**Background**
Laboratories and small heat-treatment shops feed oxygen, air or nitrogen through G3/4 lines and want to see what they use. They need an inline digital thermal mass flow meter that shows flow and total on its front and reports to a controller. We are an instrument maker with a small machine shop and an electronics bench.

**Goals**
- Measure 10 to 400 standard L/min within 3% of reading after calibration.
- Lose no more than 10 kPa at full flow near atmospheric pressure.
- Offer a reading area of at least 45 × 24 mm and a menu worked from the front, with a click below 5 N.
- Let the display electronics be replaced without losing the sensor's calibration.

**Constraints**
- Volume: 3,000 a year. Factory cost: at most €190. Tooling budget: €60,000. Assembly is by hand, with no welding.
- Ports: external G3/4 threads to ISO 228-1, sealed on flat washers. Union nuts are 36 mm across flats.
- Cable: the customer's four-pole M18 × 1 plug, with a 23 mm ring, carries 24 V DC and RS485. It must fit beside a union nut.
- Meters stand side by side: at most 50 mm wide, 90 mm deep and 140 mm between port ends. Mass: at most 900 g.
- Pressure: 12 bar working, 20 bar test. Everything the gas touches must suit oxygen and be cleanable.
- The fitter holds the meter by its case and tightens each union to 50 Nm.
- The front and the plug must each stand an 80 N push.
- Indoor use at 0 to 45 °C, IP40, at most 1 W.

**Design reasoning**

### What the line and the fitter ask

Three load cases set the structure:

- **Pressure.** 20 bar is 2 MPa. On the 14 mm sensor seal it gives 154 mm² × 2 MPa = 308 N.
- **Union torque.** The fitter holds the case, so 50 Nm passes from the pipe into the case.
- **Pushes.** 80 N lands on the window, a key or the plug.

Oxygen sets the materials: no laminate, solder or aluminium may touch the gas. The 140 mm length sets the flow conditioning, because ten diameters of straight 16 mm pipe would already take 160 mm.

### A pipe inside its case

| Choice | Taken | Alternative | Why the alternative loses |
|---|---|---|---|
| Sensing | Heated chip in the main bore | Capillary bypass | It needs a restrictor in the main bore, and a fine tube is hard to clean for oxygen |
| Flow conditioning | Honeycomb and screens | Straight pipe | 160 mm exceeds the length limit |
| Bore | 16 mm | 12 mm | (16/12)⁴ gives about three times the velocity pressure |
| Case layout | Case round the pipe | Display head on a neck | The fitter's torque would pass through the sensor's sealed joint |
| Case | Aluminium extrusion | Die casting; moulded plastic | A casting die would take much of the tooling budget; plastic is too weak at this wall |
| Probe | Alumina blade | Circuit-board blade | It puts laminate and solder in oxygen |

A bore much larger than 16 mm also fails. A 20 mm bore with the same 1.5 mm shoulder for the screens needs a 23 mm mouth. That leaves 0.4 mm of steel under the 23.8 mm thread relief.

The meter is 43 mm wide and grows in depth: pipe at the back, sensor above it, then main board and display.

### Making the gas arrive straight

The inlet holds a screen and a 14 mm honeycomb with 2 mm cells, seven cell diameters long. The blade's leading edge follows 38 mm later, or 2.4 bore diameters. A second screen guards the outlet. Each screen sits between a circlip and an O-ring squeezed by 0.25 mm, so nothing rattles, and screens and honeycomb come out for washing.

The blade and the end of its carrier block about 12 of the bore's 201 mm². At 400 L/min the gas passes at 0.00667 m³/s / 0.000189 m² = 35 m/s. At 10 L/min it still moves at 0.9 m/s.

### Getting the signal out of oxygen

The chip lies flush in a 0.8 mm alumina blade, on the pipe's axis. Gold tracks under glaze run up the blade, through a slit in a 316L carrier. The well behind the slit is filled with epoxy, which seals the slit and leaves no dead pocket behind it. The header is soldered on the dry side afterwards.

Pressure pushes the blade's shoulders against the carrier. One 11 × 1.5 O-ring, squeezed from 1.5 to 1.15 mm (23%), seals the carrier to the pipe. Four M3 screws share the 308 N; the pair nearer the axis takes 308 × 9 / (2 × 17) = 82 N each.

The sensor board sits directly above and keeps the calibration in its own memory. A plug-in lead joins it to the main board, so the display electronics can be changed alone.

### Taking 50 Nm through the case

The pipe is a 32 mm hexagon bar whose flat lies on the case's 4 mm back. Four M4 screws stand in two rows, 6 mm either side of the axis. The flat tips about its edge, 9.2 mm from the axis, so the rows have levers of 15.2 and 3.2 mm. The highest screw load is 50,000 × 15.2 / (2 × (15.2² + 3.2²)) = 1.6 kN, against a proof load of about 3.2 kN in class A2-70, which the order must name.

The back wall bends as well. The side walls, 41 mm apart, each take 50,000 / 41 = 1.22 kN, so the moment at the outer row is 1,220 × 14.5 mm = 17.7 Nm. Between the countersinks the section is 70 × 4 mm, so the stress is 17,700 / 187 = 95 MPa. 6063-T6 yields at about 170 MPa; PC-ABS would fail near 50 MPa. The 2 mm side walls bend too if the case is gripped near its front; that stress has still to be worked out. Jaws with 0.15 mm play round the hexagon's side corners stand behind the screws.

Both screw patterns are lopsided along the pipe, so sensor and case fit one way round only.

### Window, keys and plug

The window opening is 53 × 28.5 mm. The acrylic lens is 2 mm thick and lies 1 mm above the display. With its edges simply supported, 80 N bends it by 0.18 × 80 × 28.5² / (3,000 × 2³) = 0.5 mm.

Three silicone keys stand on 0.6 mm webs over 2.6 N switches. They stand 1.5 mm proud, so a hard push ends with the finger on the case. About 25 N then reaches the switch, an estimate to be tested.

The socket is 36 mm from the pipe's axis. A 36 mm nut reaches 20.8 mm at its corners and the plug ring 11.5 mm, which leaves 3.7 mm.

### Pieces and how 3,000 a year are made

| Piece | Material | Process | What it asks of the shape |
|---|---|---|---|
| Flow body | 316L | Turn hexagon bar, mill, tap, electropolish | One straight bore, thread reliefs, blind holes |
| Sensor carrier | 316L | Turn, mill slit, electropolish | Round slit ends |
| Sensor blade | Alumina | Press, fire, print gold and glaze | Flat, no undercuts |
| Potting, glob top | Epoxy | Pour | Well open upward |
| Housing | 6063-T6 | Extrude, saw, mill, anodise | Constant section, open screw channels |
| End caps | PC-ABS | Injection mould | Draft, no undercuts |
| Lens | Acrylic | Injection mould | Stepped rim, draft |
| Keypad | Silicone | Mould | Straight pull |
| Lens tape | PET | Die cut | Plain outline |
| Display pad, board buffer | Foam | Die cut | One thickness |
| Two boards | FR4 | Etch, place, reflow | Copper clear of slots and screws |

Bought: honeycomb, screens, circlips, O-rings, chip, header, display, switches, socket, spacers, washers and screws. The honeycomb, screens, circlips and O-rings come cleaned for oxygen.

### Closing it up

1. Fit honeycomb, O-rings, screens and circlips into the pipe.
2. Bond chip to blade, pot the blade into the carrier, solder the header.
3. Screw the probe on, test for leaks, then fit and solder the sensor board.
4. Bond the lens and spring the keypad into the housing. Slide the pipe in and screw it to the back.
5. Fit the outlet cap with its socket.
6. Stick the display on the main board, slide the board in from the inlet end and plug both leads while its edge stands out. Push it home.
7. Fit the inlet cap, whose foam buffer presses the board under two wedges on the outlet cap. Calibrate.

### Verdict against the brief

| Target | Verdict |
|---|---|
| 10 to 400 L/min within 3% | To be tested; each meter is calibrated |
| Loss up to 10 kPa | To be tested; the two screens cause most of it |
| Reading area 45 × 24 mm | The opening is 53 × 28.5 mm; the picture size of the bought 2.3 inch display is to be checked |
| Menu from the front, click below 5 N | Three front keys; force to be tested with 2.6 N switches plus webs |
| Calibration survives repair | Served by separate boards; to be tested with a changed main board |
| 3,000 a year, hand assembly, no welding | Hand assembly without welding is met; the yearly rate is to be tested |
| Cost €190, tooling €60,000 | Not costed: pieces, labour and tools must be priced before release; served by the extrusion, bar-turned steel and bought inserts |
| G3/4 ports; plug beside the nut | Met; 3.7 mm clear |
| 50 × 90 × 140 mm | Met: 43 × 77.5 × 122 mm |
| 900 g | Met by estimate: 790 g |
| 12 bar working, 20 bar test | To be tested for leaks; the pressure puts at most 82 N on each of the sensor's screws |
| Oxygen service | Not yet met for the epoxy; other wetted pieces are 316L, stainless spring steel, FKM, glazed alumina and silicon. Cleaning isn't shown for the 0.05 mm gap round the carrier's stem: a wash must be proved, or the soldered board over its screws made removable |
| 50 Nm | Screws and back wall hold by calculation; the side walls are to be calculated and the whole case tested |
| 80 N pushes | Lens clears the display; keys and socket to be tested |
| 0 to 45 °C | To be tested; rated −10 to 55 °C |
| IP40 | To be tested; the pipe gap is at most 0.8 mm |
| 1 W | Not shown: 0.6 W is an estimate; the main board's draw must be added to 0.2 W for the display and 0.1 W for the sensor board |

One weak spot I can't accept: about 15 mm² of epoxy meets the gas, and in oxygen at 12 bar it could catch fire. Before release, potting and glob top must change from plain cast epoxy to a grade that has passed ignition and pressure-surge tests in oxygen at that pressure. The model still has the plain cast epoxy for both.

Besides the open points in the table, three others stay open. The straight run after the honeycomb is short; if calibration misses 3%, the pipe must grow into the 18 mm left under the length limit. Only 0.8 mm of plastic lies under the cap screws' countersinks; a safe tightening torque must be worked out, or the 2.5 mm caps thickened. Changing the main board means taking the meter out of the line; the buyer has yet to say whether that will do.

design.py (build123d, millimetres) builds the pieces and their assembly, and ends with product, the parts list, where each made piece names the folder of its shop programs. Its other words: bodies: what moves as one, the first standing still; joins: how the copies of a body hold; joints: a tree, each at 0 in the pose drawn; after: joints that move first; flexible: thin and springy; followers: pushed along until they touch; cables: drawn only; order: each copy with the way it comes from, and how far; show: about six seconds of the product at work; in_place: wound, tied or threaded where it sits; limbs: a latch, tab or flap that bends as part of its piece; yearly: how many are made in a year; spec: the ratings, loads, sizes and flows of such a product; harnesses: wires and cables with their ends, holds and runs, cut to length.

FILE: design.py
import math

from build123d import *


# The meter's own frame: X is the way of the gas, Z points from the pipe's axis to the display.
UP = (Align.CENTER, Align.CENTER, Align.MIN)
DOWN = (Align.CENTER, Align.CENTER, Align.MAX)
DRAFT, ROOT_R, DRILL_POINT = 1, 0.3, 140
M3, M4 = 3, 4
PITCH, CLEAR, SINK = {M3: 0.5, M4: 0.7}, {M3: 3.4, M4: 4.5}, {M3: 6.8, M4: 9}

# Housing
LENGTH, WIDTH, WALL, CHAMFER = 88, 43, 2, 1.8
FACE_Z, BACK_Z = 56, -20  # the pipe's depth in the housing
DEPTH, MID_Z = FACE_Z - BACK_Z, (FACE_Z + BACK_Z) / 2
RIB, RIB_R, SLOT, MAT_RIB = 1.5, 0.4, 1.9, 2.5  # slots for the main board and the keypad
JAW_H, JAW_GAP, JAW_PLAY = 12, 33, 0.15  # jaws round the corners of the body's hexagon
ARROW_L, ARROW_BARB, ARROW_W, ARROW_DEPTH = 20, 4, 1.5, 0.2  # the way of the gas, engraved in the back
ARROW_TIP = (ARROW_L / 2, 0)
ARROW_ENDS = [(-ARROW_L / 2, 0), *[(ARROW_L / 2 - ARROW_BARB, side * ARROW_BARB) for side in (-1, 1)]]
CHANNEL_R, CHANNEL_MOUTH, CHANNEL_TAP = 3, 1.3, 9  # open screw channels
CHANNEL_Y, CHANNEL_Z = 15, (-13.5, 36)
CHANNELS = [(side * CHANNEL_Y, z) for side in (-1, 1) for z in CHANNEL_Z]
WINDOW_X, WINDOW_L, WINDOW_W, WINDOW_R = -11.1, 55.5, 31, 0.8
LEDGE, LENS_T, LENS_RIM, TAPE_T, LENS_PLAY = 1.25, 2, 1.1, 0.2, 0.3
LENS_L, LENS_W = WINDOW_L - LENS_PLAY, WINDOW_W - LENS_PLAY
VIEW_L, VIEW_W, REBATE = WINDOW_L - 2 * LEDGE, WINDOW_W - 2 * LEDGE, LENS_RIM + TAPE_T

# Caps
CAP_T, CAP_INSET, CAP_R, CAP_EDGE, CAP_PLAY = 2.5, 1, 1.5, 0.6, 0.8
LIP_T, LIP_H, LIP_L, LIP_Z, LIP_PLAY = 1.4, 2, 22, 19.5, 0.3
LIP_INSET = WALL + LIP_PLAY + LIP_T / 2
BOSS_D, BOSS_FACE_D, BOSS_H, BRACE_Z, BRACE_H = 23, 20, 1.5, 22, 7  # they stiffen the socket's seat
WEDGE_Y, WEDGE_H, WEDGE_TIP, WEDGE_SLOPE = 14.5, 4, 1, math.tan(math.radians(30))  # they hold the main board down

# Keypad and its switches
KEY_X, KEY_PITCH, KEY_D, KEY_SIDE, KEY_R, KEY_PLAY = 30.4, 12.4, 12.4, 6.2, 0.9, 0.3
KEY_PROUD, KEY_STROKE, MAT_L, MAT_T, WEB_W, WEB_T = 1.5, 0.5, 21, 1.5, 1.8, 0.6
PLUNGER_D, PLUNGER_H = 3.2, 0.8
KEY_Y = {"up": KEY_PITCH, "down": -KEY_PITCH, "menu": 0}
MAT_Z = FACE_Z - WALL - MAT_T
SWITCH_W, SWITCH_H, SWITCH_BODY, SWITCH_SPAN, BUTTON_D, CLICK = 6, 4.3, 3.5, 9, 3.5, 0.25

# Main board and display; a foam buffer in the inlet cap pushes the board under the outlet cap's wedges
BUFFER_L, BUFFER_W, BOARD_GAP = 30, 6, 2
BOARD_L, BOARD_W, BOARD_T, BOARD_R = LENGTH - 2 * BOARD_GAP, WIDTH - 2 * WALL - 0.5, 1.6, 1
BOARD_Z = MAT_Z - PLUNGER_H - SWITCH_H  # the side that carries switches and display
DISPLAY_X, DISPLAY_L, DISPLAY_W, DISPLAY_T = -10, 59, 32, 2.6
PAD_L, PAD_W, PAD_T, PAD_R = 54, 28, 3, 2
TAIL_X, TAIL_SLOT_L, TAIL_SLOT_W = 22.3, 11, 3.4  # slot for the display's tail
NOTCH_L, NOTCH_W = 2.7, 16  # room for the socket's nut

# Flow body; its ports are ISO 228-1 G3/4 A, with flat ends for a union's washer
PORT_D, PORT_PITCH, PORT_END = 26.44, 1.814, 61
RELIEF_D, RELIEF_L = 23.8, 2.5
PORT_CHAMFER = (PORT_D - RELIEF_D) / 2
HEX, HEX_END, HEX_FACE_D, HEX_CHAMFER, COLLAR_D = 32, LENGTH / 2 - 0.5, 31, 3.5, 28
CAP_END = LENGTH / 2 + CAP_T
COLLAR_END = CAP_END + 0.5  # a deep fitting stops on steel
MOUTH_D, MOUTH_BREAK, GROOVE_D, GROOVE_W, GROOVE_AT = 19, 0.2, 20, 1.1, 2  # DIN 472 groove
BORE_D, SEAT_Z, OPENING_D = 16, 15, 10
RING_CORD, GLAND_D, GLAND_DEPTH = 1.5, 14, 1.15  # the probe's face seal
# Both screw patterns are lopsided, so that probe and housing fit one way round only; the back's two rows carry the fitter's torque
SEAT_SCREWS, SEAT_TAP, SEAT_DRILL = [(x, side * 6) for x in (-8, 9) for side in (-1, 1)], 5, 6.2
BACK_SCREWS, BACK_TAP, BACK_DRILL = [(x, side * 6) for x in (-24, 20) for side in (-1, 1)], 6.2, 7.3

# Screens and honeycomb, from the mouth inward; a squeezed O-ring holds each stack tight behind its circlip
CLIP_T, SCREEN_T, SQUEEZE, DISC_PLAY = 1, 0.6, 0.25, 0.2
COMB_L, COMB_CELL, COMB_FOIL = 14, 2, 0.1
CLIP_X = PORT_END - GROOVE_AT - CLIP_T
SCREEN_X = CLIP_X - SCREEN_T
STEP_X = SCREEN_X - RING_CORD + SQUEEZE
COMB_X = STEP_X - COMB_L

# Probe: an alumina blade, potted in a steel carrier; all solder and laminate lie on its dry side
FLANGE_D, FLANGE_T, WASHER_T = 28, 4, 0.8
CARRIER_Z = SEAT_Z + FLANGE_T
STEM_D, STEM_END, WELL_D, WELL_FLOOR = OPENING_D - 0.1, 7, 8, 9.5
ANCHOR_D, ANCHOR_W, ANCHOR_Z, POTTING_Z = 9, 1.5, SEAT_Z + 1, CARRIER_Z - 0.3  # a groove locks the potting in
SLIT_L, SLIT_W = 7.2, 1.1  # with room for the glaze over the blade's tracks
POSTS, POST_D, POST_H = [(-11, 0), (11, 0)], 6, 5
SENSOR_L, SENSOR_W, SENSOR_HOLE, SENSOR_Z = 50, 22, 3.2, CARRIER_Z + POST_H
HEADER_PITCH, HEADER_PIN, HEADER_W, HEADER_H, HEADER_LAP, HEADER_TAIL = 1.27, 0.4, 2.1, 1, 3, 3
HEADER_GAP = 0.5  # the sensor board seats on its spacers, clear of the header's bar and the blade under it
BLADE_W, BLADE_T, BLADE_TIP, BLADE_TAPER, BLADE_EDGE, TANG_W = 8, 0.8, 2, 1.8, 0.3, 6.4
TANG_END, HEADER_Y = SENSOR_Z - HEADER_GAP - HEADER_H, -(BLADE_T + HEADER_PIN) / 2
CHIP, CHIP_T, CHIP_PLAY, GLOB_L, GLOB_W, GLOB_T, GLOB_Z = 2, 0.4, 0.1, 4, 2, 0.4, 1.6
CHIP_OHMS = {"AMBIENT": 1000, "HEATER": 100, "UPSTREAM": 1000, "DOWNSTREAM": 1000}
PROBE_PINS = ["AMBIENT", "HEATER", "GND", "UPSTREAM", "DOWNSTREAM"]

# Socket, with an ISO 261 M18 x 1 coupling thread; a 23 mm plug ring clears a 36 mm union nut
SOCKET_Z, SOCKET_D, SOCKET_L = CHANNEL_Z[1], 18, 6.5
NECK_D, NECK_FLATS, NECK_L, NECK_PLAY, NUT_FLATS, NUT_T = 15, 13, 7, 0.2, 17, 2.5
INSERT_D, INSERT_L, PIN_D, PIN_PITCH, PIN_L, CUP_L = 11, 4.5, 1.2, 4.4, 15, 3
CUP_X = CAP_END - NECK_L - CUP_L
LEAD_Z = 31  # the supply lead's slack lies between the sensor board and the screw channels


def drilled(d, depth):
    """A blind hole below z = 0 that ends in the drill's point."""
    with BuildPart(mode=Mode.PRIVATE) as hole:
        Cylinder(d / 2, depth, align=DOWN)
        with Locations((0, 0, -depth)):
            Cone(0, d / 2, d / 2 / math.tan(math.radians(DRILL_POINT / 2)), align=DOWN)
    return hole.part


def housing_section():
    inner = WIDTH / 2 - WALL
    with BuildSketch() as jaws:
        Rectangle(WIDTH, JAW_H)
        Rectangle(JAW_GAP, JAW_H, mode=Mode.SUBTRACT)
        fillet(jaws.vertices(), RIB_R)
        RegularPolygon(HEX / 2 + JAW_PLAY, 6, major_radius=False, mode=Mode.SUBTRACT)
    with BuildSketch() as section:
        with Locations((0, MID_Z)):
            Rectangle(WIDTH, DEPTH)
        chamfer(section.vertices(), CHAMFER)
        with Locations((0, -HEX / 2)):  # the thick back wall is the body's bed
            RectangleRounded(2 * inner, FACE_Z - WALL + HEX / 2, RIB_R, align=(Align.CENTER, Align.MIN), mode=Mode.SUBTRACT)
        add(jaws.sketch)
        with Locations((0, BOARD_Z - BOARD_T + SLOT / 2)), GridLocations(2 * inner, SLOT + RIB, 2, 2):
            RectangleRounded(2 * RIB, RIB, RIB_R)
        with Locations((0, MAT_Z - RIB / 2)), GridLocations(2 * inner - MAT_RIB + RIB, 0, 2, 1):
            RectangleRounded(MAT_RIB + RIB, RIB, RIB_R)
        with Locations((0, CHANNEL_Z[0])), GridLocations(2 * CHANNEL_Y, 0, 2, 1):
            Rectangle(2 * CHANNEL_R, CHANNEL_R, align=(Align.CENTER, Align.MAX))
        with Locations(*[Location((y, z), 0 if y > 0 else 180) for y, z in CHANNELS]):
            Circle(CHANNEL_R)
            Rectangle(WIDTH / 2 - CHANNEL_Y, 2 * CHANNEL_R, align=(Align.MIN, Align.CENTER))
            Circle((M3 - PITCH[M3]) / 2, mode=Mode.SUBTRACT)
            Rectangle(CHANNEL_R, CHANNEL_MOUTH, align=(Align.MAX, Align.CENTER), mode=Mode.SUBTRACT)
    return section.sketch


def make_housing():
    section = housing_section()
    with BuildPart() as housing:
        extrude(Plane.YZ * section, amount=LENGTH / 2, both=True)
        with BuildSketch(Plane.XY.offset(FACE_Z)):
            with Locations((WINDOW_X, 0)):
                RectangleRounded(WINDOW_L, WINDOW_W, WINDOW_R)
        extrude(amount=-REBATE, mode=Mode.SUBTRACT)
        with BuildSketch(Plane.XY.offset(FACE_Z)):
            with Locations((WINDOW_X, 0)):
                RectangleRounded(VIEW_L, VIEW_W, WINDOW_R)
            with Locations((KEY_X, 0)):
                Circle((KEY_D + KEY_PLAY) / 2)
                with GridLocations(0, 2 * KEY_PITCH, 1, 2):
                    RectangleRounded(KEY_SIDE + KEY_PLAY, KEY_SIDE + KEY_PLAY, KEY_R + KEY_PLAY / 2)
        extrude(amount=-WALL, mode=Mode.SUBTRACT)
        for end in (-1, 1):
            with BuildSketch(Plane.YZ.offset(end * LENGTH / 2)):
                with Locations(*CHANNELS):
                    Circle(M3 / 2)
            extrude(amount=-end * CHANNEL_TAP, mode=Mode.SUBTRACT)
        with Locations(Location((0, 0, BACK_Z), (180, 0, 0))), Locations(*BACK_SCREWS):
            CounterSinkHole(CLEAR[M4] / 2, SINK[M4] / 2, 3 * WALL, 90)
        with BuildSketch(Plane.XY.offset(BACK_Z)):
            for end in ARROW_ENDS:
                SlotCenterPoint((Vector(end) + ARROW_TIP) / 2, ARROW_TIP, ARROW_W)
        extrude(amount=ARROW_DEPTH, mode=Mode.SUBTRACT)
    return housing.part


def wedge_width(depth):
    return WEDGE_TIP + 2 * (WEDGE_H - depth) * WEDGE_SLOPE


def end_cap(socket):
    with BuildPart() as cap:
        with BuildSketch():
            with Locations((0, MID_Z)):
                RectangleRounded(WIDTH - 2 * CAP_INSET, DEPTH - CAP_INSET, CAP_R)
        extrude(amount=CAP_T, taper=DRAFT)
        fillet(cap.edges().group_by(Axis.Z)[-1], CAP_EDGE)
        with BuildSketch():
            with Locations((0, FACE_Z - LIP_INSET)):
                SlotOverall(LIP_L, LIP_T)
            with Locations((0, LIP_Z)), GridLocations(WIDTH - 2 * LIP_INSET, 0, 2, 1):
                SlotOverall(LIP_L, LIP_T, rotation=90)
        extrude(amount=LIP_H, dir=(0, 0, -1), taper=DRAFT)
        if socket:
            with Locations((0, SOCKET_Z)):
                Cone(BOSS_FACE_D / 2, BOSS_D / 2, BOSS_H, align=DOWN)
            with BuildSketch():
                with Locations((0, BRACE_Z)):
                    SlotCenterToCenter(WIDTH - 2 * LIP_INSET - 2 * ROOT_R, LIP_T)
            extrude(amount=BRACE_H, dir=(0, 0, -1), taper=DRAFT)
            for side in (-1, 1):
                for depth, thickness in ((0, LIP_T), (WEDGE_H, LIP_T - 0.2)):
                    with BuildSketch(Plane.XY.offset(-depth)), Locations((side * WEDGE_Y, BOARD_Z + wedge_width(BOARD_GAP) / 2)):
                        RectangleRounded(thickness, wedge_width(depth), RIB_R)
                loft()
        inner_face = cap.faces().sort_by(SortBy.AREA).filter_by_position(Axis.Z, -0.01, 0.01)[-1]
        fillet(inner_face.inner_wires().edges(), ROOT_R)
        with Locations((0, 0, CAP_T)):
            Hole((COLLAR_D + CAP_PLAY) / 2)
            with Locations(*CHANNELS):
                CounterSinkHole(CLEAR[M3] / 2, SINK[M3] / 2, counter_sink_angle=90)
        if socket:
            with BuildSketch():  # the flats keep the socket from turning
                with Locations((0, SOCKET_Z)):
                    Circle((NECK_D + NECK_PLAY) / 2)
                    Rectangle(NECK_FLATS + NECK_PLAY, SOCKET_D, mode=Mode.INTERSECT)
            extrude(amount=CAP_T, both=True, mode=Mode.SUBTRACT)
    return cap.part


def make_inlet_cap():
    return end_cap(socket=False)


def make_outlet_cap():
    return end_cap(socket=True)


def make_keypad():
    """Three dished keys on thin webs in one mat, 60 Shore A. Each rests on its switch, and passes about 25 N when pushed flush with the face."""
    top = MAT_T + WALL + KEY_PROUD
    square = RectangleRounded(KEY_SIDE, KEY_SIDE, KEY_R), 0.4, 5, 0.3  # outline, edge radius, width and depth of the dish
    keys = {"up": square, "down": square, "menu": (Circle(KEY_D / 2), 0.8, 10.4, 0.4)}
    webs = [Pos(0, KEY_Y[name]) * offset(outline, WEB_W) for name, (outline, *_) in keys.items()]
    with BuildPart() as keypad:
        with BuildSketch():
            RectangleRounded(MAT_L, BOARD_W, PAD_R)
        extrude(amount=MAT_T)
        with BuildSketch(Plane.XY.offset(WEB_T)):
            add(webs)
        extrude(amount=MAT_T, mode=Mode.SUBTRACT)
        for name, (outline, edge, dish_d, dish_depth) in keys.items():
            dish_r = dish_d**2 / (8 * dish_depth) + dish_depth / 2
            extrude(Pos(0, KEY_Y[name], WEB_T) * outline, amount=top - WEB_T, taper=DRAFT / 2)
            fillet(keypad.edges(Select.LAST).group_by(Axis.Z)[-1], edge)
            with Locations((0, KEY_Y[name], top - dish_depth + dish_r)):
                Sphere(dish_r, rotation=(90, 0, 0), mode=Mode.SUBTRACT)
            with Locations((0, KEY_Y[name])):  # the cone rides up on the button as the board slides in
                Cone(PLUNGER_D / 2, PLUNGER_D / 2 + PLUNGER_H, PLUNGER_H, align=DOWN)
    return keypad.part


def make_lens():
    with BuildPart() as lens:
        with BuildSketch():
            RectangleRounded(LENS_L, LENS_W, WINDOW_R)
        extrude(amount=LENS_RIM, taper=DRAFT)
        with BuildSketch(-Plane.XY):
            RectangleRounded(VIEW_L - 2 * LENS_PLAY, VIEW_W - 2 * LENS_PLAY, WINDOW_R)
        extrude(amount=LENS_T - LENS_RIM, taper=DRAFT)
        fillet(lens.edges(Select.LAST).group_by(Axis.Z)[-1], ROOT_R)
    return lens.part


def make_lens_tape():
    with BuildPart() as tape:
        with BuildSketch():
            RectangleRounded(LENS_L, LENS_W, WINDOW_R)
            RectangleRounded(VIEW_L, VIEW_W, WINDOW_R, mode=Mode.SUBTRACT)
        extrude(amount=TAPE_T)
    return tape.part


def make_flow_body():
    outside = [(HEX_END - HEX_CHAMFER, HEX_FACE_D / 2 + HEX_CHAMFER), (HEX_END, HEX_FACE_D / 2), (HEX_END, COLLAR_D / 2),
               (COLLAR_END, COLLAR_D / 2), (COLLAR_END, RELIEF_D / 2), (COLLAR_END + RELIEF_L, RELIEF_D / 2),
               (COLLAR_END + RELIEF_L + PORT_CHAMFER, PORT_D / 2), (PORT_END - PORT_CHAMFER, PORT_D / 2), (PORT_END, RELIEF_D / 2)]
    mouth = [(PORT_END, MOUTH_D / 2 + MOUTH_BREAK), (PORT_END - MOUTH_BREAK, MOUTH_D / 2)]
    inlet, outlet = [outside + mouth + [(x, MOUTH_D / 2), (x, BORE_D / 2)] for x in (COMB_X, STEP_X)]
    with BuildPart() as body:
        with BuildSketch(Plane.YZ):
            RegularPolygon(HEX / 2, 6, major_radius=False)
        extrude(amount=PORT_END, both=True)
        with BuildSketch():
            Polygon(*outlet[::-1], *[(-x, r) for x, r in inlet], align=None)
            with GridLocations(2 * (PORT_END - GROOVE_AT) - GROOVE_W, 0, 2, 1):
                Rectangle(GROOVE_W, GROOVE_D, mode=Mode.SUBTRACT)
        revolve(axis=Axis.X, mode=Mode.INTERSECT)
        split(bisect_by=Plane.XY.offset(SEAT_Z), keep=Keep.BOTTOM)
        with Locations((0, 0, SEAT_Z)):
            CounterBoreHole(OPENING_D / 2, GLAND_D / 2, GLAND_DEPTH, SEAT_Z)
            with Locations(*SEAT_SCREWS):
                Hole(M3 / 2, SEAT_TAP)
                add(drilled(M3 - PITCH[M3], SEAT_DRILL), mode=Mode.SUBTRACT)
        with Locations(Location((0, 0, -HEX / 2), (180, 0, 0))), Locations(*BACK_SCREWS):
            Hole(M4 / 2, BACK_TAP)
            add(drilled(M4 - PITCH[M4], BACK_DRILL), mode=Mode.SUBTRACT)
    return body.part


def ring(outer, inner, height):
    with BuildPart() as part:
        Cylinder(outer / 2, height, align=UP)
        Hole(inner / 2)
    return part.part


def well():
    """The room in the carrier that blade and potting fill."""
    with BuildPart(mode=Mode.PRIVATE) as room:
        with BuildSketch(Plane.XY.offset(STEM_END)):
            SlotOverall(SLIT_L, SLIT_W)
        extrude(amount=WELL_FLOOR - STEM_END)
        with Locations((0, 0, WELL_FLOOR)):
            Cylinder(WELL_D / 2, CARRIER_Z - WELL_FLOOR, align=UP)
        with Locations((0, 0, ANCHOR_Z)):
            Cylinder(ANCHOR_D / 2, ANCHOR_W, align=UP)
    return room.part


def make_sensor_carrier():
    with BuildPart() as carrier:
        with Locations((0, 0, SEAT_Z)):
            Cylinder(FLANGE_D / 2, FLANGE_T, align=UP)
            Cylinder(STEM_D / 2, SEAT_Z - STEM_END, align=DOWN)
        chamfer(carrier.edges().sort_by(Axis.Z)[0], ROOT_R)
        add(well(), mode=Mode.SUBTRACT)
        with Locations((0, 0, CARRIER_Z)):
            with Locations(*SEAT_SCREWS):
                Hole(CLEAR[M3] / 2, FLANGE_T)
            with Locations(*POSTS):
                Hole(M3 / 2, FLANGE_T)
    return carrier.part


def make_sensor_blade():
    """Tapered edges and a flush chip keep the gas attached; the shoulders bear on the carrier. Its five fired gold tracks are left out."""
    with BuildPart() as blade:
        with BuildSketch(Plane.XY.offset(-BLADE_TIP)):
            corners = [(BLADE_W / 2, BLADE_EDGE / 2), (BLADE_W / 2 - BLADE_TAPER, BLADE_T / 2)]
            side = corners + [(-x, y) for x, y in corners[::-1]]
            Polygon(*side, *[(-x, -y) for x, y in side], align=None)
        extrude(amount=BLADE_TIP + STEM_END)
        with Locations((0, 0, STEM_END)):
            Box(TANG_W, BLADE_T, TANG_END - STEM_END, align=UP)
        with Locations((0, (CHIP_T - BLADE_T) / 2)):
            Box(CHIP + CHIP_PLAY, CHIP_T, CHIP + CHIP_PLAY, mode=Mode.SUBTRACT)
    return blade.part


def make_potting():
    with BuildPart() as potting:
        add(well())
        split(bisect_by=Plane.XY.offset(POTTING_Z), keep=Keep.BOTTOM)
        add(make_sensor_blade(), mode=Mode.SUBTRACT)
    return potting.part


def make_glob_top():
    with BuildPart() as glob:  # it buries the bond wires and their pads, and leaves the membrane bare
        with BuildSketch():
            RectangleRounded(GLOB_L, GLOB_W, 0.6)
        extrude(amount=GLOB_T)
    return glob.part


def make_sensor_board():
    with BuildPart() as board:
        with BuildSketch():
            RectangleRounded(SENSOR_L, SENSOR_W, BOARD_R)
            with Locations(*POSTS):
                Circle(SENSOR_HOLE / 2, mode=Mode.SUBTRACT)
            with Locations((0, HEADER_Y)), GridLocations(HEADER_PITCH, 0, len(PROBE_PINS), 1):
                Circle(0.65 / 2, mode=Mode.SUBTRACT)
        extrude(amount=BOARD_T)
    return board.part


def make_main_board():
    with BuildPart() as board:
        with BuildSketch() as outline:
            Rectangle(BOARD_L, BOARD_W)
            with Locations((BOARD_L / 2, 0)):
                Rectangle(2 * NOTCH_L, NOTCH_W, mode=Mode.SUBTRACT)
            fillet(outline.vertices(), BOARD_R)
            with Locations((TAIL_X, 0)):
                SlotOverall(TAIL_SLOT_L, TAIL_SLOT_W, rotation=90, mode=Mode.SUBTRACT)
        extrude(amount=BOARD_T)
    return board.part


def foam(length, width):
    with BuildPart() as pad:
        with BuildSketch():
            RectangleRounded(length, width, PAD_R)
        extrude(amount=PAD_T)
    return pad.part


def make_display_pad():
    return foam(PAD_L, PAD_W)


def make_board_buffer():
    return foam(BUFFER_L, BUFFER_W)


# Bought parts


def make_display():
    with BuildPart() as display:  # glass, backlight and frame as one slab
        Box(DISPLAY_L, DISPLAY_W, DISPLAY_T, align=UP)
        fillet(display.edges().filter_by(Axis.Z), 0.5)
    return display.part


def make_sensor_chip():
    with BuildPart() as chip:  # without its membrane and bond wires
        Box(CHIP, CHIP, CHIP_T, align=UP)
    return chip.part


def make_header_pins():
    with BuildPart() as pins:
        with Locations((0, 0, -HEADER_LAP)), GridLocations(HEADER_PITCH, 0, len(PROBE_PINS), 1):
            Box(HEADER_PIN, HEADER_PIN, HEADER_LAP + HEADER_H + HEADER_TAIL, align=UP)
    return pins.part


def make_header_bar():
    with BuildPart() as bar:
        Box(len(PROBE_PINS) * HEADER_PITCH, HEADER_W, HEADER_H, align=UP)
        add(make_header_pins(), mode=Mode.SUBTRACT)
    return bar.part


def make_screen():
    with BuildPart() as screen:
        with BuildSketch():  # woven mesh in a rim, drawn coarse
            Circle((BORE_D + 1) / 2)
            with GridLocations(1.5, 1.5, 11, 11):
                Rectangle(1.25, 1.25, mode=Mode.SUBTRACT)
        extrude(amount=SCREEN_T / 2)
        add(ring(MOUTH_D - DISC_PLAY, BORE_D, SCREEN_T))
    return screen.part


def make_straightener():
    with BuildPart() as comb:
        with BuildSketch():
            Circle((BORE_D + 1) / 2)
            with HexLocations((COMB_CELL + COMB_FOIL) / 2, 11, 9):
                RegularPolygon(COMB_CELL / 2, 6, major_radius=False, mode=Mode.SUBTRACT)
        extrude(amount=COMB_L)
        add(ring(MOUTH_D - DISC_PLAY, BORE_D, COMB_L))
    return comb.part


def make_circlip():
    outer, back, lug, gap, eye = GROOVE_D / 2, 2.2, 4.1, 5, 2
    turn = math.degrees(math.asin((gap / 2 + eye) / (outer - lug / 2)))
    with BuildPart() as clip:  # DIN 472, its lugs drawn round
        with BuildSketch():
            Circle(outer)
            with Locations((0, -0.2 * back)):
                Circle(outer - 0.8 * back, mode=Mode.SUBTRACT)
            with PolarLocations(outer - lug / 2, 2, 270 - turn, 4 * turn):
                Circle(lug / 2 - 0.1)
                Circle(eye / 2, mode=Mode.SUBTRACT)
            Rectangle(gap, GROOVE_D, align=(Align.CENTER, Align.MAX), mode=Mode.SUBTRACT)
        extrude(amount=CLIP_T)
    return clip.part


def make_switch_body():
    with BuildPart() as body:  # flat terminals, no cover pegs
        Box(SWITCH_W, SWITCH_W, SWITCH_BODY, align=UP)
        with GridLocations(0, 4.5, 1, 2):
            Box(SWITCH_SPAN, 0.7, 0.3, align=UP)
        with Locations((0, 0, SWITCH_BODY)):
            Hole(BUTTON_D / 2 + 0.1, 0.8 + CLICK)
    return body.part


def make_switch_button():
    with BuildPart() as button:
        with Locations((0, 0, SWITCH_H)):
            Cylinder(BUTTON_D / 2, SWITCH_H - SWITCH_BODY + 0.8, align=DOWN)
        chamfer(button.edges().sort_by(Axis.Z)[-1], 0.15)
    return button.part


def make_socket_shell():
    with BuildPart() as shell:
        with BuildSketch():
            Circle(NECK_D / 2)
            Rectangle(NECK_FLATS, NECK_D, mode=Mode.INTERSECT)
        extrude(amount=-NECK_L)
        Cylinder(SOCKET_D / 2, SOCKET_L, align=UP)
        chamfer(shell.edges().sort_by(Axis.Z)[-1], 0.6)
        Hole(INSERT_D / 2)
        with Locations((0, INSERT_D / 2, INSERT_L - NECK_L)):  # the slot for the plug's key
            Box(2, 1.4, NECK_L + SOCKET_L, align=UP, mode=Mode.SUBTRACT)
    return shell.part


def make_socket_insert():
    with BuildPart() as insert:
        with BuildSketch(Plane.XY.offset(-NECK_L)):
            Circle(INSERT_D / 2)
            with GridLocations(PIN_PITCH, PIN_PITCH, 2, 2):
                Circle(PIN_D / 2, mode=Mode.SUBTRACT)
        extrude(amount=INSERT_L)
    return insert.part


def make_socket_pins():
    with BuildPart() as pins:
        with Locations((0, 0, -NECK_L - CUP_L)), GridLocations(PIN_PITCH, PIN_PITCH, 2, 2):
            Cylinder(PIN_D / 2, PIN_L, align=UP)
        chamfer(pins.edges().group_by(Axis.Z)[-1], 0.3)
    return pins.part


def make_socket_nut():
    with BuildPart() as nut:
        with BuildSketch(Plane.XY.offset(-CAP_T - BOSS_H)):
            RegularPolygon(NUT_FLATS / 2, 6, major_radius=False)
            Circle(NECK_D / 2, mode=Mode.SUBTRACT)
        extrude(amount=-NUT_T)
    return nut.part


def make_sunk_screw(d, length):
    head = 2.24 * d  # ISO 10642
    with BuildPart() as screw:
        Cylinder(d / 2, length, align=DOWN)
        Cone(d / 2, head / 2, (head - d) / 2, align=DOWN)
        with BuildSketch():
            RegularPolygon((d + 1) / 4, 6, major_radius=False)
        extrude(amount=-0.4 * d, mode=Mode.SUBTRACT)
    return screw.part


def make_socket_screw(length):
    with BuildPart() as screw:  # ISO 4762 M3
        Cylinder(M3 / 2, length, align=DOWN)
        Cylinder(5.5 / 2, 3, align=UP)
        with BuildSketch(Plane.XY.offset(3)):
            RegularPolygon(2.5 / 2, 6, major_radius=False)
        extrude(amount=-1.6, mode=Mode.SUBTRACT)
    return screw.part


def make_o_ring(outside):
    return Torus((outside - RING_CORD) / 2, RING_CORD / 2)


def make_spring_washer():
    with BuildPart() as washer:  # DIN 127 B, pressed flat
        Cylinder(6.2 / 2, WASHER_T, align=UP)
        Hole(3.1 / 2)
        with Locations(Location((M3, 0, WASHER_T / 2), (30, 0, 0))):
            Box(2 * M3, 0.3, M3, mode=Mode.SUBTRACT)
    return washer.part


METER = Location((0, 0, WIDTH / 2), (90, 0, 0))
INLET, OUTLET = -1, 1


def at(x=0, y=0, z=0, turn=0):
    return METER * Location((x, y, z), (turn, 0, 0))


def at_end(end, x, y=0, z=0):
    """A place at one end, with its z pointing out along the pipe."""
    return METER * Rot(0, 0, 90 - 90 * end) * Pos(x, y, z) * Plane.YZ.location


def point(x, y, z):
    return [x, -z, y + WIDTH / 2]


if __name__ == "__main__":
    # O-rings and the foam buffer are drawn free, not squeezed
    gasket, screen, circlip = make_o_ring(MOUTH_D), make_screen(), make_circlip()
    switch, button, washer, post = make_switch_body(), make_switch_button(), make_spring_washer(), ring(POST_D, SENSOR_HOLE, POST_H)
    clamp_screw, board_screw, cap_screw, body_screw = make_socket_screw(8), make_socket_screw(10), make_sunk_screw(M3, 10), make_sunk_screw(M4, 8)
    socket = at_end(OUTLET, CAP_END, z=SOCKET_Z)
    assembly = Compound(children=[
        at() * make_flow_body(),  # Flow body-1
        at_end(INLET, COMB_X) * make_straightener(),  # Straightener-1
        *[at_end(end, (STEP_X + SCREEN_X) / 2) * gasket for end in (INLET, OUTLET)],  # Screen gasket
        *[at_end(end, SCREEN_X) * screen for end in (INLET, OUTLET)],  # Filter screen
        *[at_end(end, CLIP_X) * circlip for end in (INLET, OUTLET)],  # Circlip
        at(z=SEAT_Z - GLAND_DEPTH / 2) * make_o_ring(GLAND_D),  # O-ring-1
        at() * make_sensor_carrier(),  # Sensor carrier-1
        at() * make_sensor_blade(),  # Sensor blade-1
        at() * make_potting(),  # Potting-1
        at(y=CHIP_T - BLADE_T / 2, turn=90) * make_sensor_chip(),  # Sensor chip-1
        at(0, -BLADE_T / 2, GLOB_Z, 90) * make_glob_top(),  # Glob top-1
        at(0, HEADER_Y, TANG_END) * make_header_bar(),  # Header bar-1
        at(0, HEADER_Y, TANG_END) * make_header_pins(),  # Header pins-1
        *[at(x, y, CARRIER_Z) * washer for x, y in SEAT_SCREWS],  # Spring washer
        *[at(x, y, CARRIER_Z + WASHER_T) * clamp_screw for x, y in SEAT_SCREWS],  # Clamp screw
        *[at(x, y, CARRIER_Z) * post for x, y in POSTS],  # Board spacer
        at(z=SENSOR_Z) * make_sensor_board(),  # Sensor board-1
        *[at(x, y, SENSOR_Z + BOARD_T) * board_screw for x, y in POSTS],  # Board screw
        at() * make_housing(),  # Housing-1
        *[at(x, y, BACK_Z, 180) * body_screw for x, y in BACK_SCREWS],  # Body screw
        at(WINDOW_X, 0, FACE_Z - REBATE) * make_lens_tape(),  # Lens tape-1
        at(WINDOW_X, 0, FACE_Z - LENS_RIM) * make_lens(),  # Lens-1
        at(KEY_X, 0, MAT_Z) * make_keypad(),  # Keypad-1
        at(z=BOARD_Z, turn=180) * make_main_board(),  # Main board-1
        *[at(KEY_X, y, BOARD_Z) * switch for y in KEY_Y.values()],  # Switch body
        *[at(KEY_X, y, BOARD_Z) * button for y in KEY_Y.values()],  # Switch button
        at(DISPLAY_X, 0, BOARD_Z) * make_display_pad(),  # Display pad-1
        at(DISPLAY_X, 0, BOARD_Z + PAD_T) * make_display(),  # Display-1
        at_end(INLET, LENGTH / 2) * make_inlet_cap(),  # Inlet cap-1
        at_end(INLET, LENGTH / 2 - PAD_T, z=BOARD_Z - BOARD_T / 2) * make_board_buffer(),  # Board buffer-1
        at_end(OUTLET, LENGTH / 2) * make_outlet_cap(),  # Outlet cap-1
        *[at_end(end, CAP_END, y, z) * cap_screw for end in (INLET, OUTLET) for y, z in CHANNELS],  # Cap screw
        socket * make_socket_shell(),  # Socket shell-1
        socket * make_socket_insert(),  # Socket insert-1
        socket * make_socket_pins(),  # Socket pins-1
        socket * make_socket_nut(),  # Socket nut-1
    ])


def copies(name, first, last):
    return [f"{name}-{n}" for n in range(first, last + 1)]


def put(names, way, travel):
    return {"put": [names] if isinstance(names, str) else names, "from": way, "travel": travel}


LEFT, RIGHT, FRONT, REAR, BELOW = [-1, 0, 0], [1, 0, 0], [0, -1, 0], [0, 1, 0], [0, 0, -1]
KEYS = list(enumerate(KEY_Y, 1))
KEY_TILT = round(math.degrees(KEY_STROKE / (MAT_L / 2)), 1)
BLUE = "#1f2668 plastic"
SWITCH = "tactile switch 6 x 6 x 4.3, surface mount, 2.6 N"
HEADER = "pin header 1x5, 1.27 mm pitch, straight, pins 3 long each side"
SOCKET = "circular connector M18 x 1, panel socket, front mount, 4 pins, 60 V, 3 A"

product = {
    "name": "Digital thermal gas mass flow meter",
    "yearly": 3000,
    "pieces": {
        "Flow body": {"folder": "flow_body", "material": "stainless steel 316L", "finish": "stainless steel",
                      "threads": [{"male": True, "d": PORT_D, "pitch": PORT_PITCH, "from": [end * PORT_END, 0, 0], "to": [end * (COLLAR_END + RELIEF_L), 0, 0]}
                                  for end in (INLET, OUTLET)]},
        "Sensor carrier": {"folder": "sensor_carrier", "material": "stainless steel 316L", "finish": "stainless steel"},
        "Sensor blade": {"folder": "sensor_blade", "material": "ceramic Al2O3", "finish": "white plastic"},
        "Potting": {"folder": "potting", "material": "cast epoxy", "finish": "black plastic"},
        "Glob top": {"folder": "glob_top", "material": "cast epoxy", "finish": "black plastic"},
        "Sensor board": {"folder": "sensor_board", "material": "FR4", "finish": "green plastic"},
        "Housing": {"folder": "housing", "material": "aluminium 6063-T6", "finish": "anodised aluminium"},
        "Lens tape": {"folder": "lens_tape", "material": "PET", "finish": "black plastic"},  # adhesive on a PET film
        "Lens": {"folder": "lens", "material": "acrylic", "finish": "clear"},
        "Keypad": {"folder": "keypad", "material": "silicone", "finish": BLUE},
        "Main board": {"folder": "main_board", "material": "FR4", "finish": "green plastic"},
        "Display pad": {"folder": "display_pad", "material": "foam", "finish": "black rubber"},
        "Board buffer": {"folder": "board_buffer", "material": "foam", "finish": "black rubber"},
        "Inlet cap": {"folder": "inlet_cap", "material": "PC-ABS", "finish": BLUE},
        "Outlet cap": {"folder": "outlet_cap", "material": "PC-ABS", "finish": BLUE},
        "Straightener": {"bought": "316L foil honeycomb insert 18.8 x 14, 2 mm cells", "material": "stainless steel 316L", "finish": "stainless steel", "grams": 7},
        "Filter screen": {"bought": "rimmed filter disc 18.8, 316L woven mesh 60", "material": "stainless steel 316L", "finish": "stainless steel", "grams": 0.6},
        "Circlip": {"bought": "bore circlip DIN 472 19 x 1, groove 20 x 1.1, stainless", "material": "stainless spring steel 301", "finish": "stainless steel",
                    "grams": 0.8, "flexible": True},
        # O-rings, screens, honeycomb and circlips are bought cleaned for oxygen, and fitted dry
        "O-ring": {"bought": "ORING 11x1.5", "material": "rubber FKM"},
        "Screen gasket": {"bought": "ORING 16x1.5", "material": "rubber FKM"},
        "Header bar": {"bought": HEADER, "material": "pa6", "finish": "black plastic", "grams": 0.02},
        "Header pins": {"bought": HEADER, "material": "brass, gold plated", "finish": "brass", "grams": 0.04},
        "Board spacer": {"bought": "aluminium round spacer M3 x 5, plain, outside 6", "material": "aluminium", "finish": "aluminium", "grams": 0.27},
        "Sensor chip": {"bought": "MEMS thermal flow sensor die 2 x 2, 10 mW", "material": "silicon", "finish": "dark grey plastic", "grams": 0.004},
        "Display": {"bought": "TFT display module 2.3 inch, SPI, LED backlight, 10-way tail, 3.3 V 0.2 W", "material": "glass", "finish": "#07090c plastic", "grams": 10},
        "Switch body": {"bought": SWITCH, "material": "pa6", "finish": "black plastic", "grams": 0.25},
        "Switch button": {"bought": SWITCH, "material": "pom", "finish": "grey plastic", "grams": 0.03},
        "Socket shell": {"bought": SOCKET, "material": "brass, nickel plated", "finish": "nickel", "grams": 11,
                         "threads": [{"male": True, "d": SOCKET_D, "pitch": 1, "from": [0, 0, SOCKET_L], "to": [0, 0, 0.5]},
                                     {"male": True, "d": NECK_D, "pitch": 1, "from": [0, 0, 0], "to": [0, 0, -NECK_L]}]},
        "Socket insert": {"bought": SOCKET, "material": "phenolic", "finish": "black plastic", "grams": 0.6},
        "Socket pins": {"bought": SOCKET, "material": "brass, gold plated", "finish": "brass", "grams": 0.6},
        "Socket nut": {"bought": SOCKET, "material": "brass, nickel plated", "finish": "nickel", "grams": 1.4,
                       "threads": [{"male": False, "d": NECK_D, "pitch": 1, "from": [0, 0, -CAP_T - BOSS_H], "to": [0, 0, -CAP_T - BOSS_H - NUT_T]}]},
        "Spring washer": {"bought": "spring lock washer M3, DIN 127 B, 3.1 x 6.2 x 0.8", "material": "zinc steel", "finish": "zinc steel", "grams": 0.13},
        "Clamp screw": {"bought": "ISO4762 M3x8", "finish": "stainless steel"},
        # board, cap and body screws are bought with a nylon locking patch
        "Board screw": {"bought": "ISO4762 M3x10", "finish": "stainless steel"},
        "Cap screw": {"bought": "ISO10642 M3x10", "finish": "stainless steel"},
        "Body screw": {"bought": "ISO10642 M4x8", "finish": "stainless steel"},
    },
    "bodies": {"frame": ["Flow body-1"], **{f"{name} switch": [f"Switch button-{n}"] for n, name in KEYS}},
    "joins": [["Sensor chip-1", "Sensor blade-1", "glue"],  # and wire bonded
              ["Glob top-1", "Sensor blade-1", "glue"], ["Potting-1", "Sensor blade-1", "glue"], ["Potting-1", "Sensor carrier-1", "glue"],
              ["Header pins-1", "Sensor blade-1", "solder"], ["Header pins-1", "Sensor board-1", "solder"],
              # tape, pad and buffer are self-adhesive
              ["Lens tape-1", "Housing-1", "glue"], ["Lens-1", "Lens tape-1", "glue"],
              ["Display pad-1", "Main board-1", "glue"], ["Display-1", "Display pad-1", "glue"], ["Board buffer-1", "Inlet cap-1", "glue"],
              # the socket is sold as one unit, with its insert and pins already fixed in it
              ["Socket insert-1", "Socket shell-1", "press"], ["Socket pins-1", "Socket insert-1", "press"],
              *[[switch, "Main board-1", "solder"] for switch in copies("Switch body", 1, 3)]],
    "joints": [{"name": f"{name} switch", "type": "slide", "on": "frame", "moves": f"{name} switch", "at": point(KEY_X, y, BOARD_Z + SWITCH_H), "axis": REAR,
                "range": [0, CLICK]} for name, y in KEY_Y.items()],
    "limbs": [{"name": f"{name} key", "of": "Keypad-1", "box": [[-half, KEY_Y[name] - half, -MAT_T], [half, KEY_Y[name] + half, 4 * MAT_T]],
               "at": point(KEY_X - MAT_L / 2, KEY_Y[name], FACE_Z - WALL), "axis": [0, 0, 1], "range": [0, KEY_TILT]}
              for name, half in zip(KEY_Y, [(size + WEB_W) / 2 for size in (KEY_SIDE, KEY_SIDE, KEY_D)])],
    "followers": [{"joint": f"{name} switch", "between": [f"Switch button-{n}", f"{name} key"], "toward": -1} for n, name in KEYS],
    "harnesses": [
        {"name": "Display tail", "after": "Display-1",
         "ends": {"display": {"on": "Display-1", "by": "lead", "at": point(DISPLAY_X + DISPLAY_L / 2, 0, BOARD_Z + PAD_T + 0.4), "out": RIGHT, "row": BELOW},
                  "main": {"board": "Main board-1", "ref": "J3"}},
         "runs": [["display", 11.5, point(TAIL_X, 0, BOARD_Z - BOARD_T / 2), "main"]],
         "cables": [{"kind": "FFC 10-way 0.5 pitch", "from": "display", "to": "main", "amps": 0.06}]},
        # both leads hang out of the inlet end, and are plugged in the open before the main board is pushed home
        {"name": "Sensor lead", "after": "Board screw-1",
         "ends": {"sensor": {"board": "Sensor board-1", "ref": "J1", "keyed": "the lead is the same either way round"}, "main": {"board": "Main board-1", "ref": "J2"}},
         "runs": [["sensor", 75, point(-36, -8, 24), point(-39, 0, 19), point(-32, 12, 20), point(-29, 12, 28), "main"]],
         "wires": [[net, f"sensor.{pin}", f"main.{5 - pin}", f"AWG28 {colour}", 0.03]
                   for pin, (net, colour) in enumerate([("GND", "black"), ("+3V3", "red"), ("SDA", "blue"), ("SCL", "yellow")], 1)]},
        # soldered to the socket on the bench, and fed through the housing as the outlet cap goes on
        {"name": "Supply lead", "after": "@outlet",
         "ends": {"main": {"board": "Main board-1", "ref": "J1"},
                  "socket": {"on": "Socket pins-1", "by": "solder", "at": point(CUP_X, 0, SOCKET_Z), "out": LEFT,
                             "pins": {str(pin): point(CUP_X, i * PIN_PITCH / 2, SOCKET_Z + j * PIN_PITCH / 2)
                                      for pin, (i, j) in enumerate([(1, 1), (-1, 1), (-1, -1), (1, -1)], 1)}}},
         "runs": [{"via": ["socket", 125, point(18, -12, LEAD_Z), point(3, 14, LEAD_Z), point(-13, -13, LEAD_Z), "main"], "cover": "twisted"}],
         "wires": [["+24V", "socket.1", "main.4", "AWG28 brown", 0.06], ["RS485_A", "socket.2", "main.1", "AWG28 white", 0.06],
                   ["GND", "socket.3", "main.3", "AWG28 blue", 0.06], ["RS485_B", "socket.4", "main.2", "AWG28 black", 0.06]]},
    ],
    "order": [
        {"put": ["Flow body-1"]},
        *[put(name, LEFT, 25) for name in ("Straightener-1", "Screen gasket-1", "Filter screen-1", "Circlip-1")],
        *[put(name, RIGHT, 10) for name in ("Screen gasket-2", "Filter screen-2", "Circlip-2")],
        {"group": "blade", "steps": [{"put": ["Sensor blade-1"]}, put("Sensor chip-1", BELOW, 5), {"put": ["Glob top-1"], "in_place": "poured"}]},
        # the header is soldered on after the potting has sealed the gas side off
        {"group": "probe", "steps": [{"put": ["Sensor carrier-1"]}, put("@blade", REAR, 20), {"put": ["Potting-1"], "in_place": "poured"},
                                     put(["Header bar-1", "Header pins-1"], FRONT, 6)]},
        *[put(names, FRONT, 25) for names in ("O-ring-1", "@probe", copies("Spring washer", 1, 4), copies("Clamp screw", 1, 4),
                                              copies("Board spacer", 1, 2), "Sensor board-1", copies("Board screw", 1, 2))],
        {"group": "head", "steps": [
            {"put": ["Housing-1"]}, put("Lens tape-1", FRONT, 5), put("Lens-1", FRONT, 5),
            {"put": ["Keypad-1"], "path": [[0, 4, 0], [25, 0, 0]]}]},  # bowed until its keys and edges spring into place
        put("@head", RIGHT, 110), put(copies("Body screw", 1, 4), REAR, 12),  # the fitter slides the body into the head
        {"group": "outlet", "steps": [
            {"put": ["Outlet cap-1"]}, put(["Socket shell-1", "Socket insert-1", "Socket pins-1"], RIGHT, 15), put("Socket nut-1", LEFT, 12)]},
        put("@outlet", RIGHT, 30), put(copies("Cap screw", 5, 8), RIGHT, 15),
        {"group": "electronics", "steps": [
            {"put": ["Main board-1"]},
            *[put([f"Switch body-{n}", f"Switch button-{n}"], FRONT, 10) for n, _ in KEYS],
            put("Display pad-1", FRONT, 10), put("Display-1", FRONT, 10)]},
        put("@electronics", LEFT, 95),
        {"group": "inlet", "steps": [{"put": ["Inlet cap-1"]}, put("Board buffer-1", RIGHT, 6)]},
        put("@inlet", LEFT, 25), put(copies("Cap screw", 1, 4), LEFT, 15),
    ],
    "show": [{"light": True, "seconds": 1.2},
             *[{"move": {f"{name} key": stroke}, "seconds": 0.6} for name in ("menu", "up", "down", "menu") for stroke in (KEY_TILT, 0)]],
    "spec": {
        "size": [2 * PORT_END, DEPTH + KEY_PROUD, WIDTH], "grams": 790, "volts": 24, "watts": 0.6, "ip": 40,
        "bar": 15, "range_c": [-10, 55], "meets": ["O2", "N2", "air"],
        "mates": [["Flow body-1", "G3/4", point(-PORT_END, 0, 0), LEFT], ["Flow body-1", "G3/4", point(PORT_END, 0, 0), RIGHT], ["Socket shell-1", "M18x1"]],
        "wetted": ["Flow body-1", "Straightener-1", "O-ring-1", "Sensor carrier-1", "Sensor blade-1", "Sensor chip-1", "Glob top-1", "Potting-1",
                   *[copy for name in ("Screen gasket", "Filter screen", "Circlip") for copy in copies(name, 1, 2)]],
        "flows": [{"of": "oxygen", "bar": 15, "in": point(1 - PORT_END, 0, 0), "out": point(PORT_END - 1, 0, 0)}],
        "loads": [{"in": "Flow body-1", "bar": 25}, {"on": "Socket shell-1", "newtons": 100, "way": BELOW},
                  {"on": "Lens-1", "newtons": 100, "way": REAR},
                  *[{"on": "Keypad-1", "newtons": 100, "way": REAR, "at": point(KEY_X, KEY_Y[name], FACE_Z + KEY_PROUD)} for name in ("menu", "up")]],
        "work": [{"drive": f"{name} key", "by": "finger", "out": f"{name} switch", "travel": CLICK, "newtons": 2.6} for name in KEY_Y],
    },
}
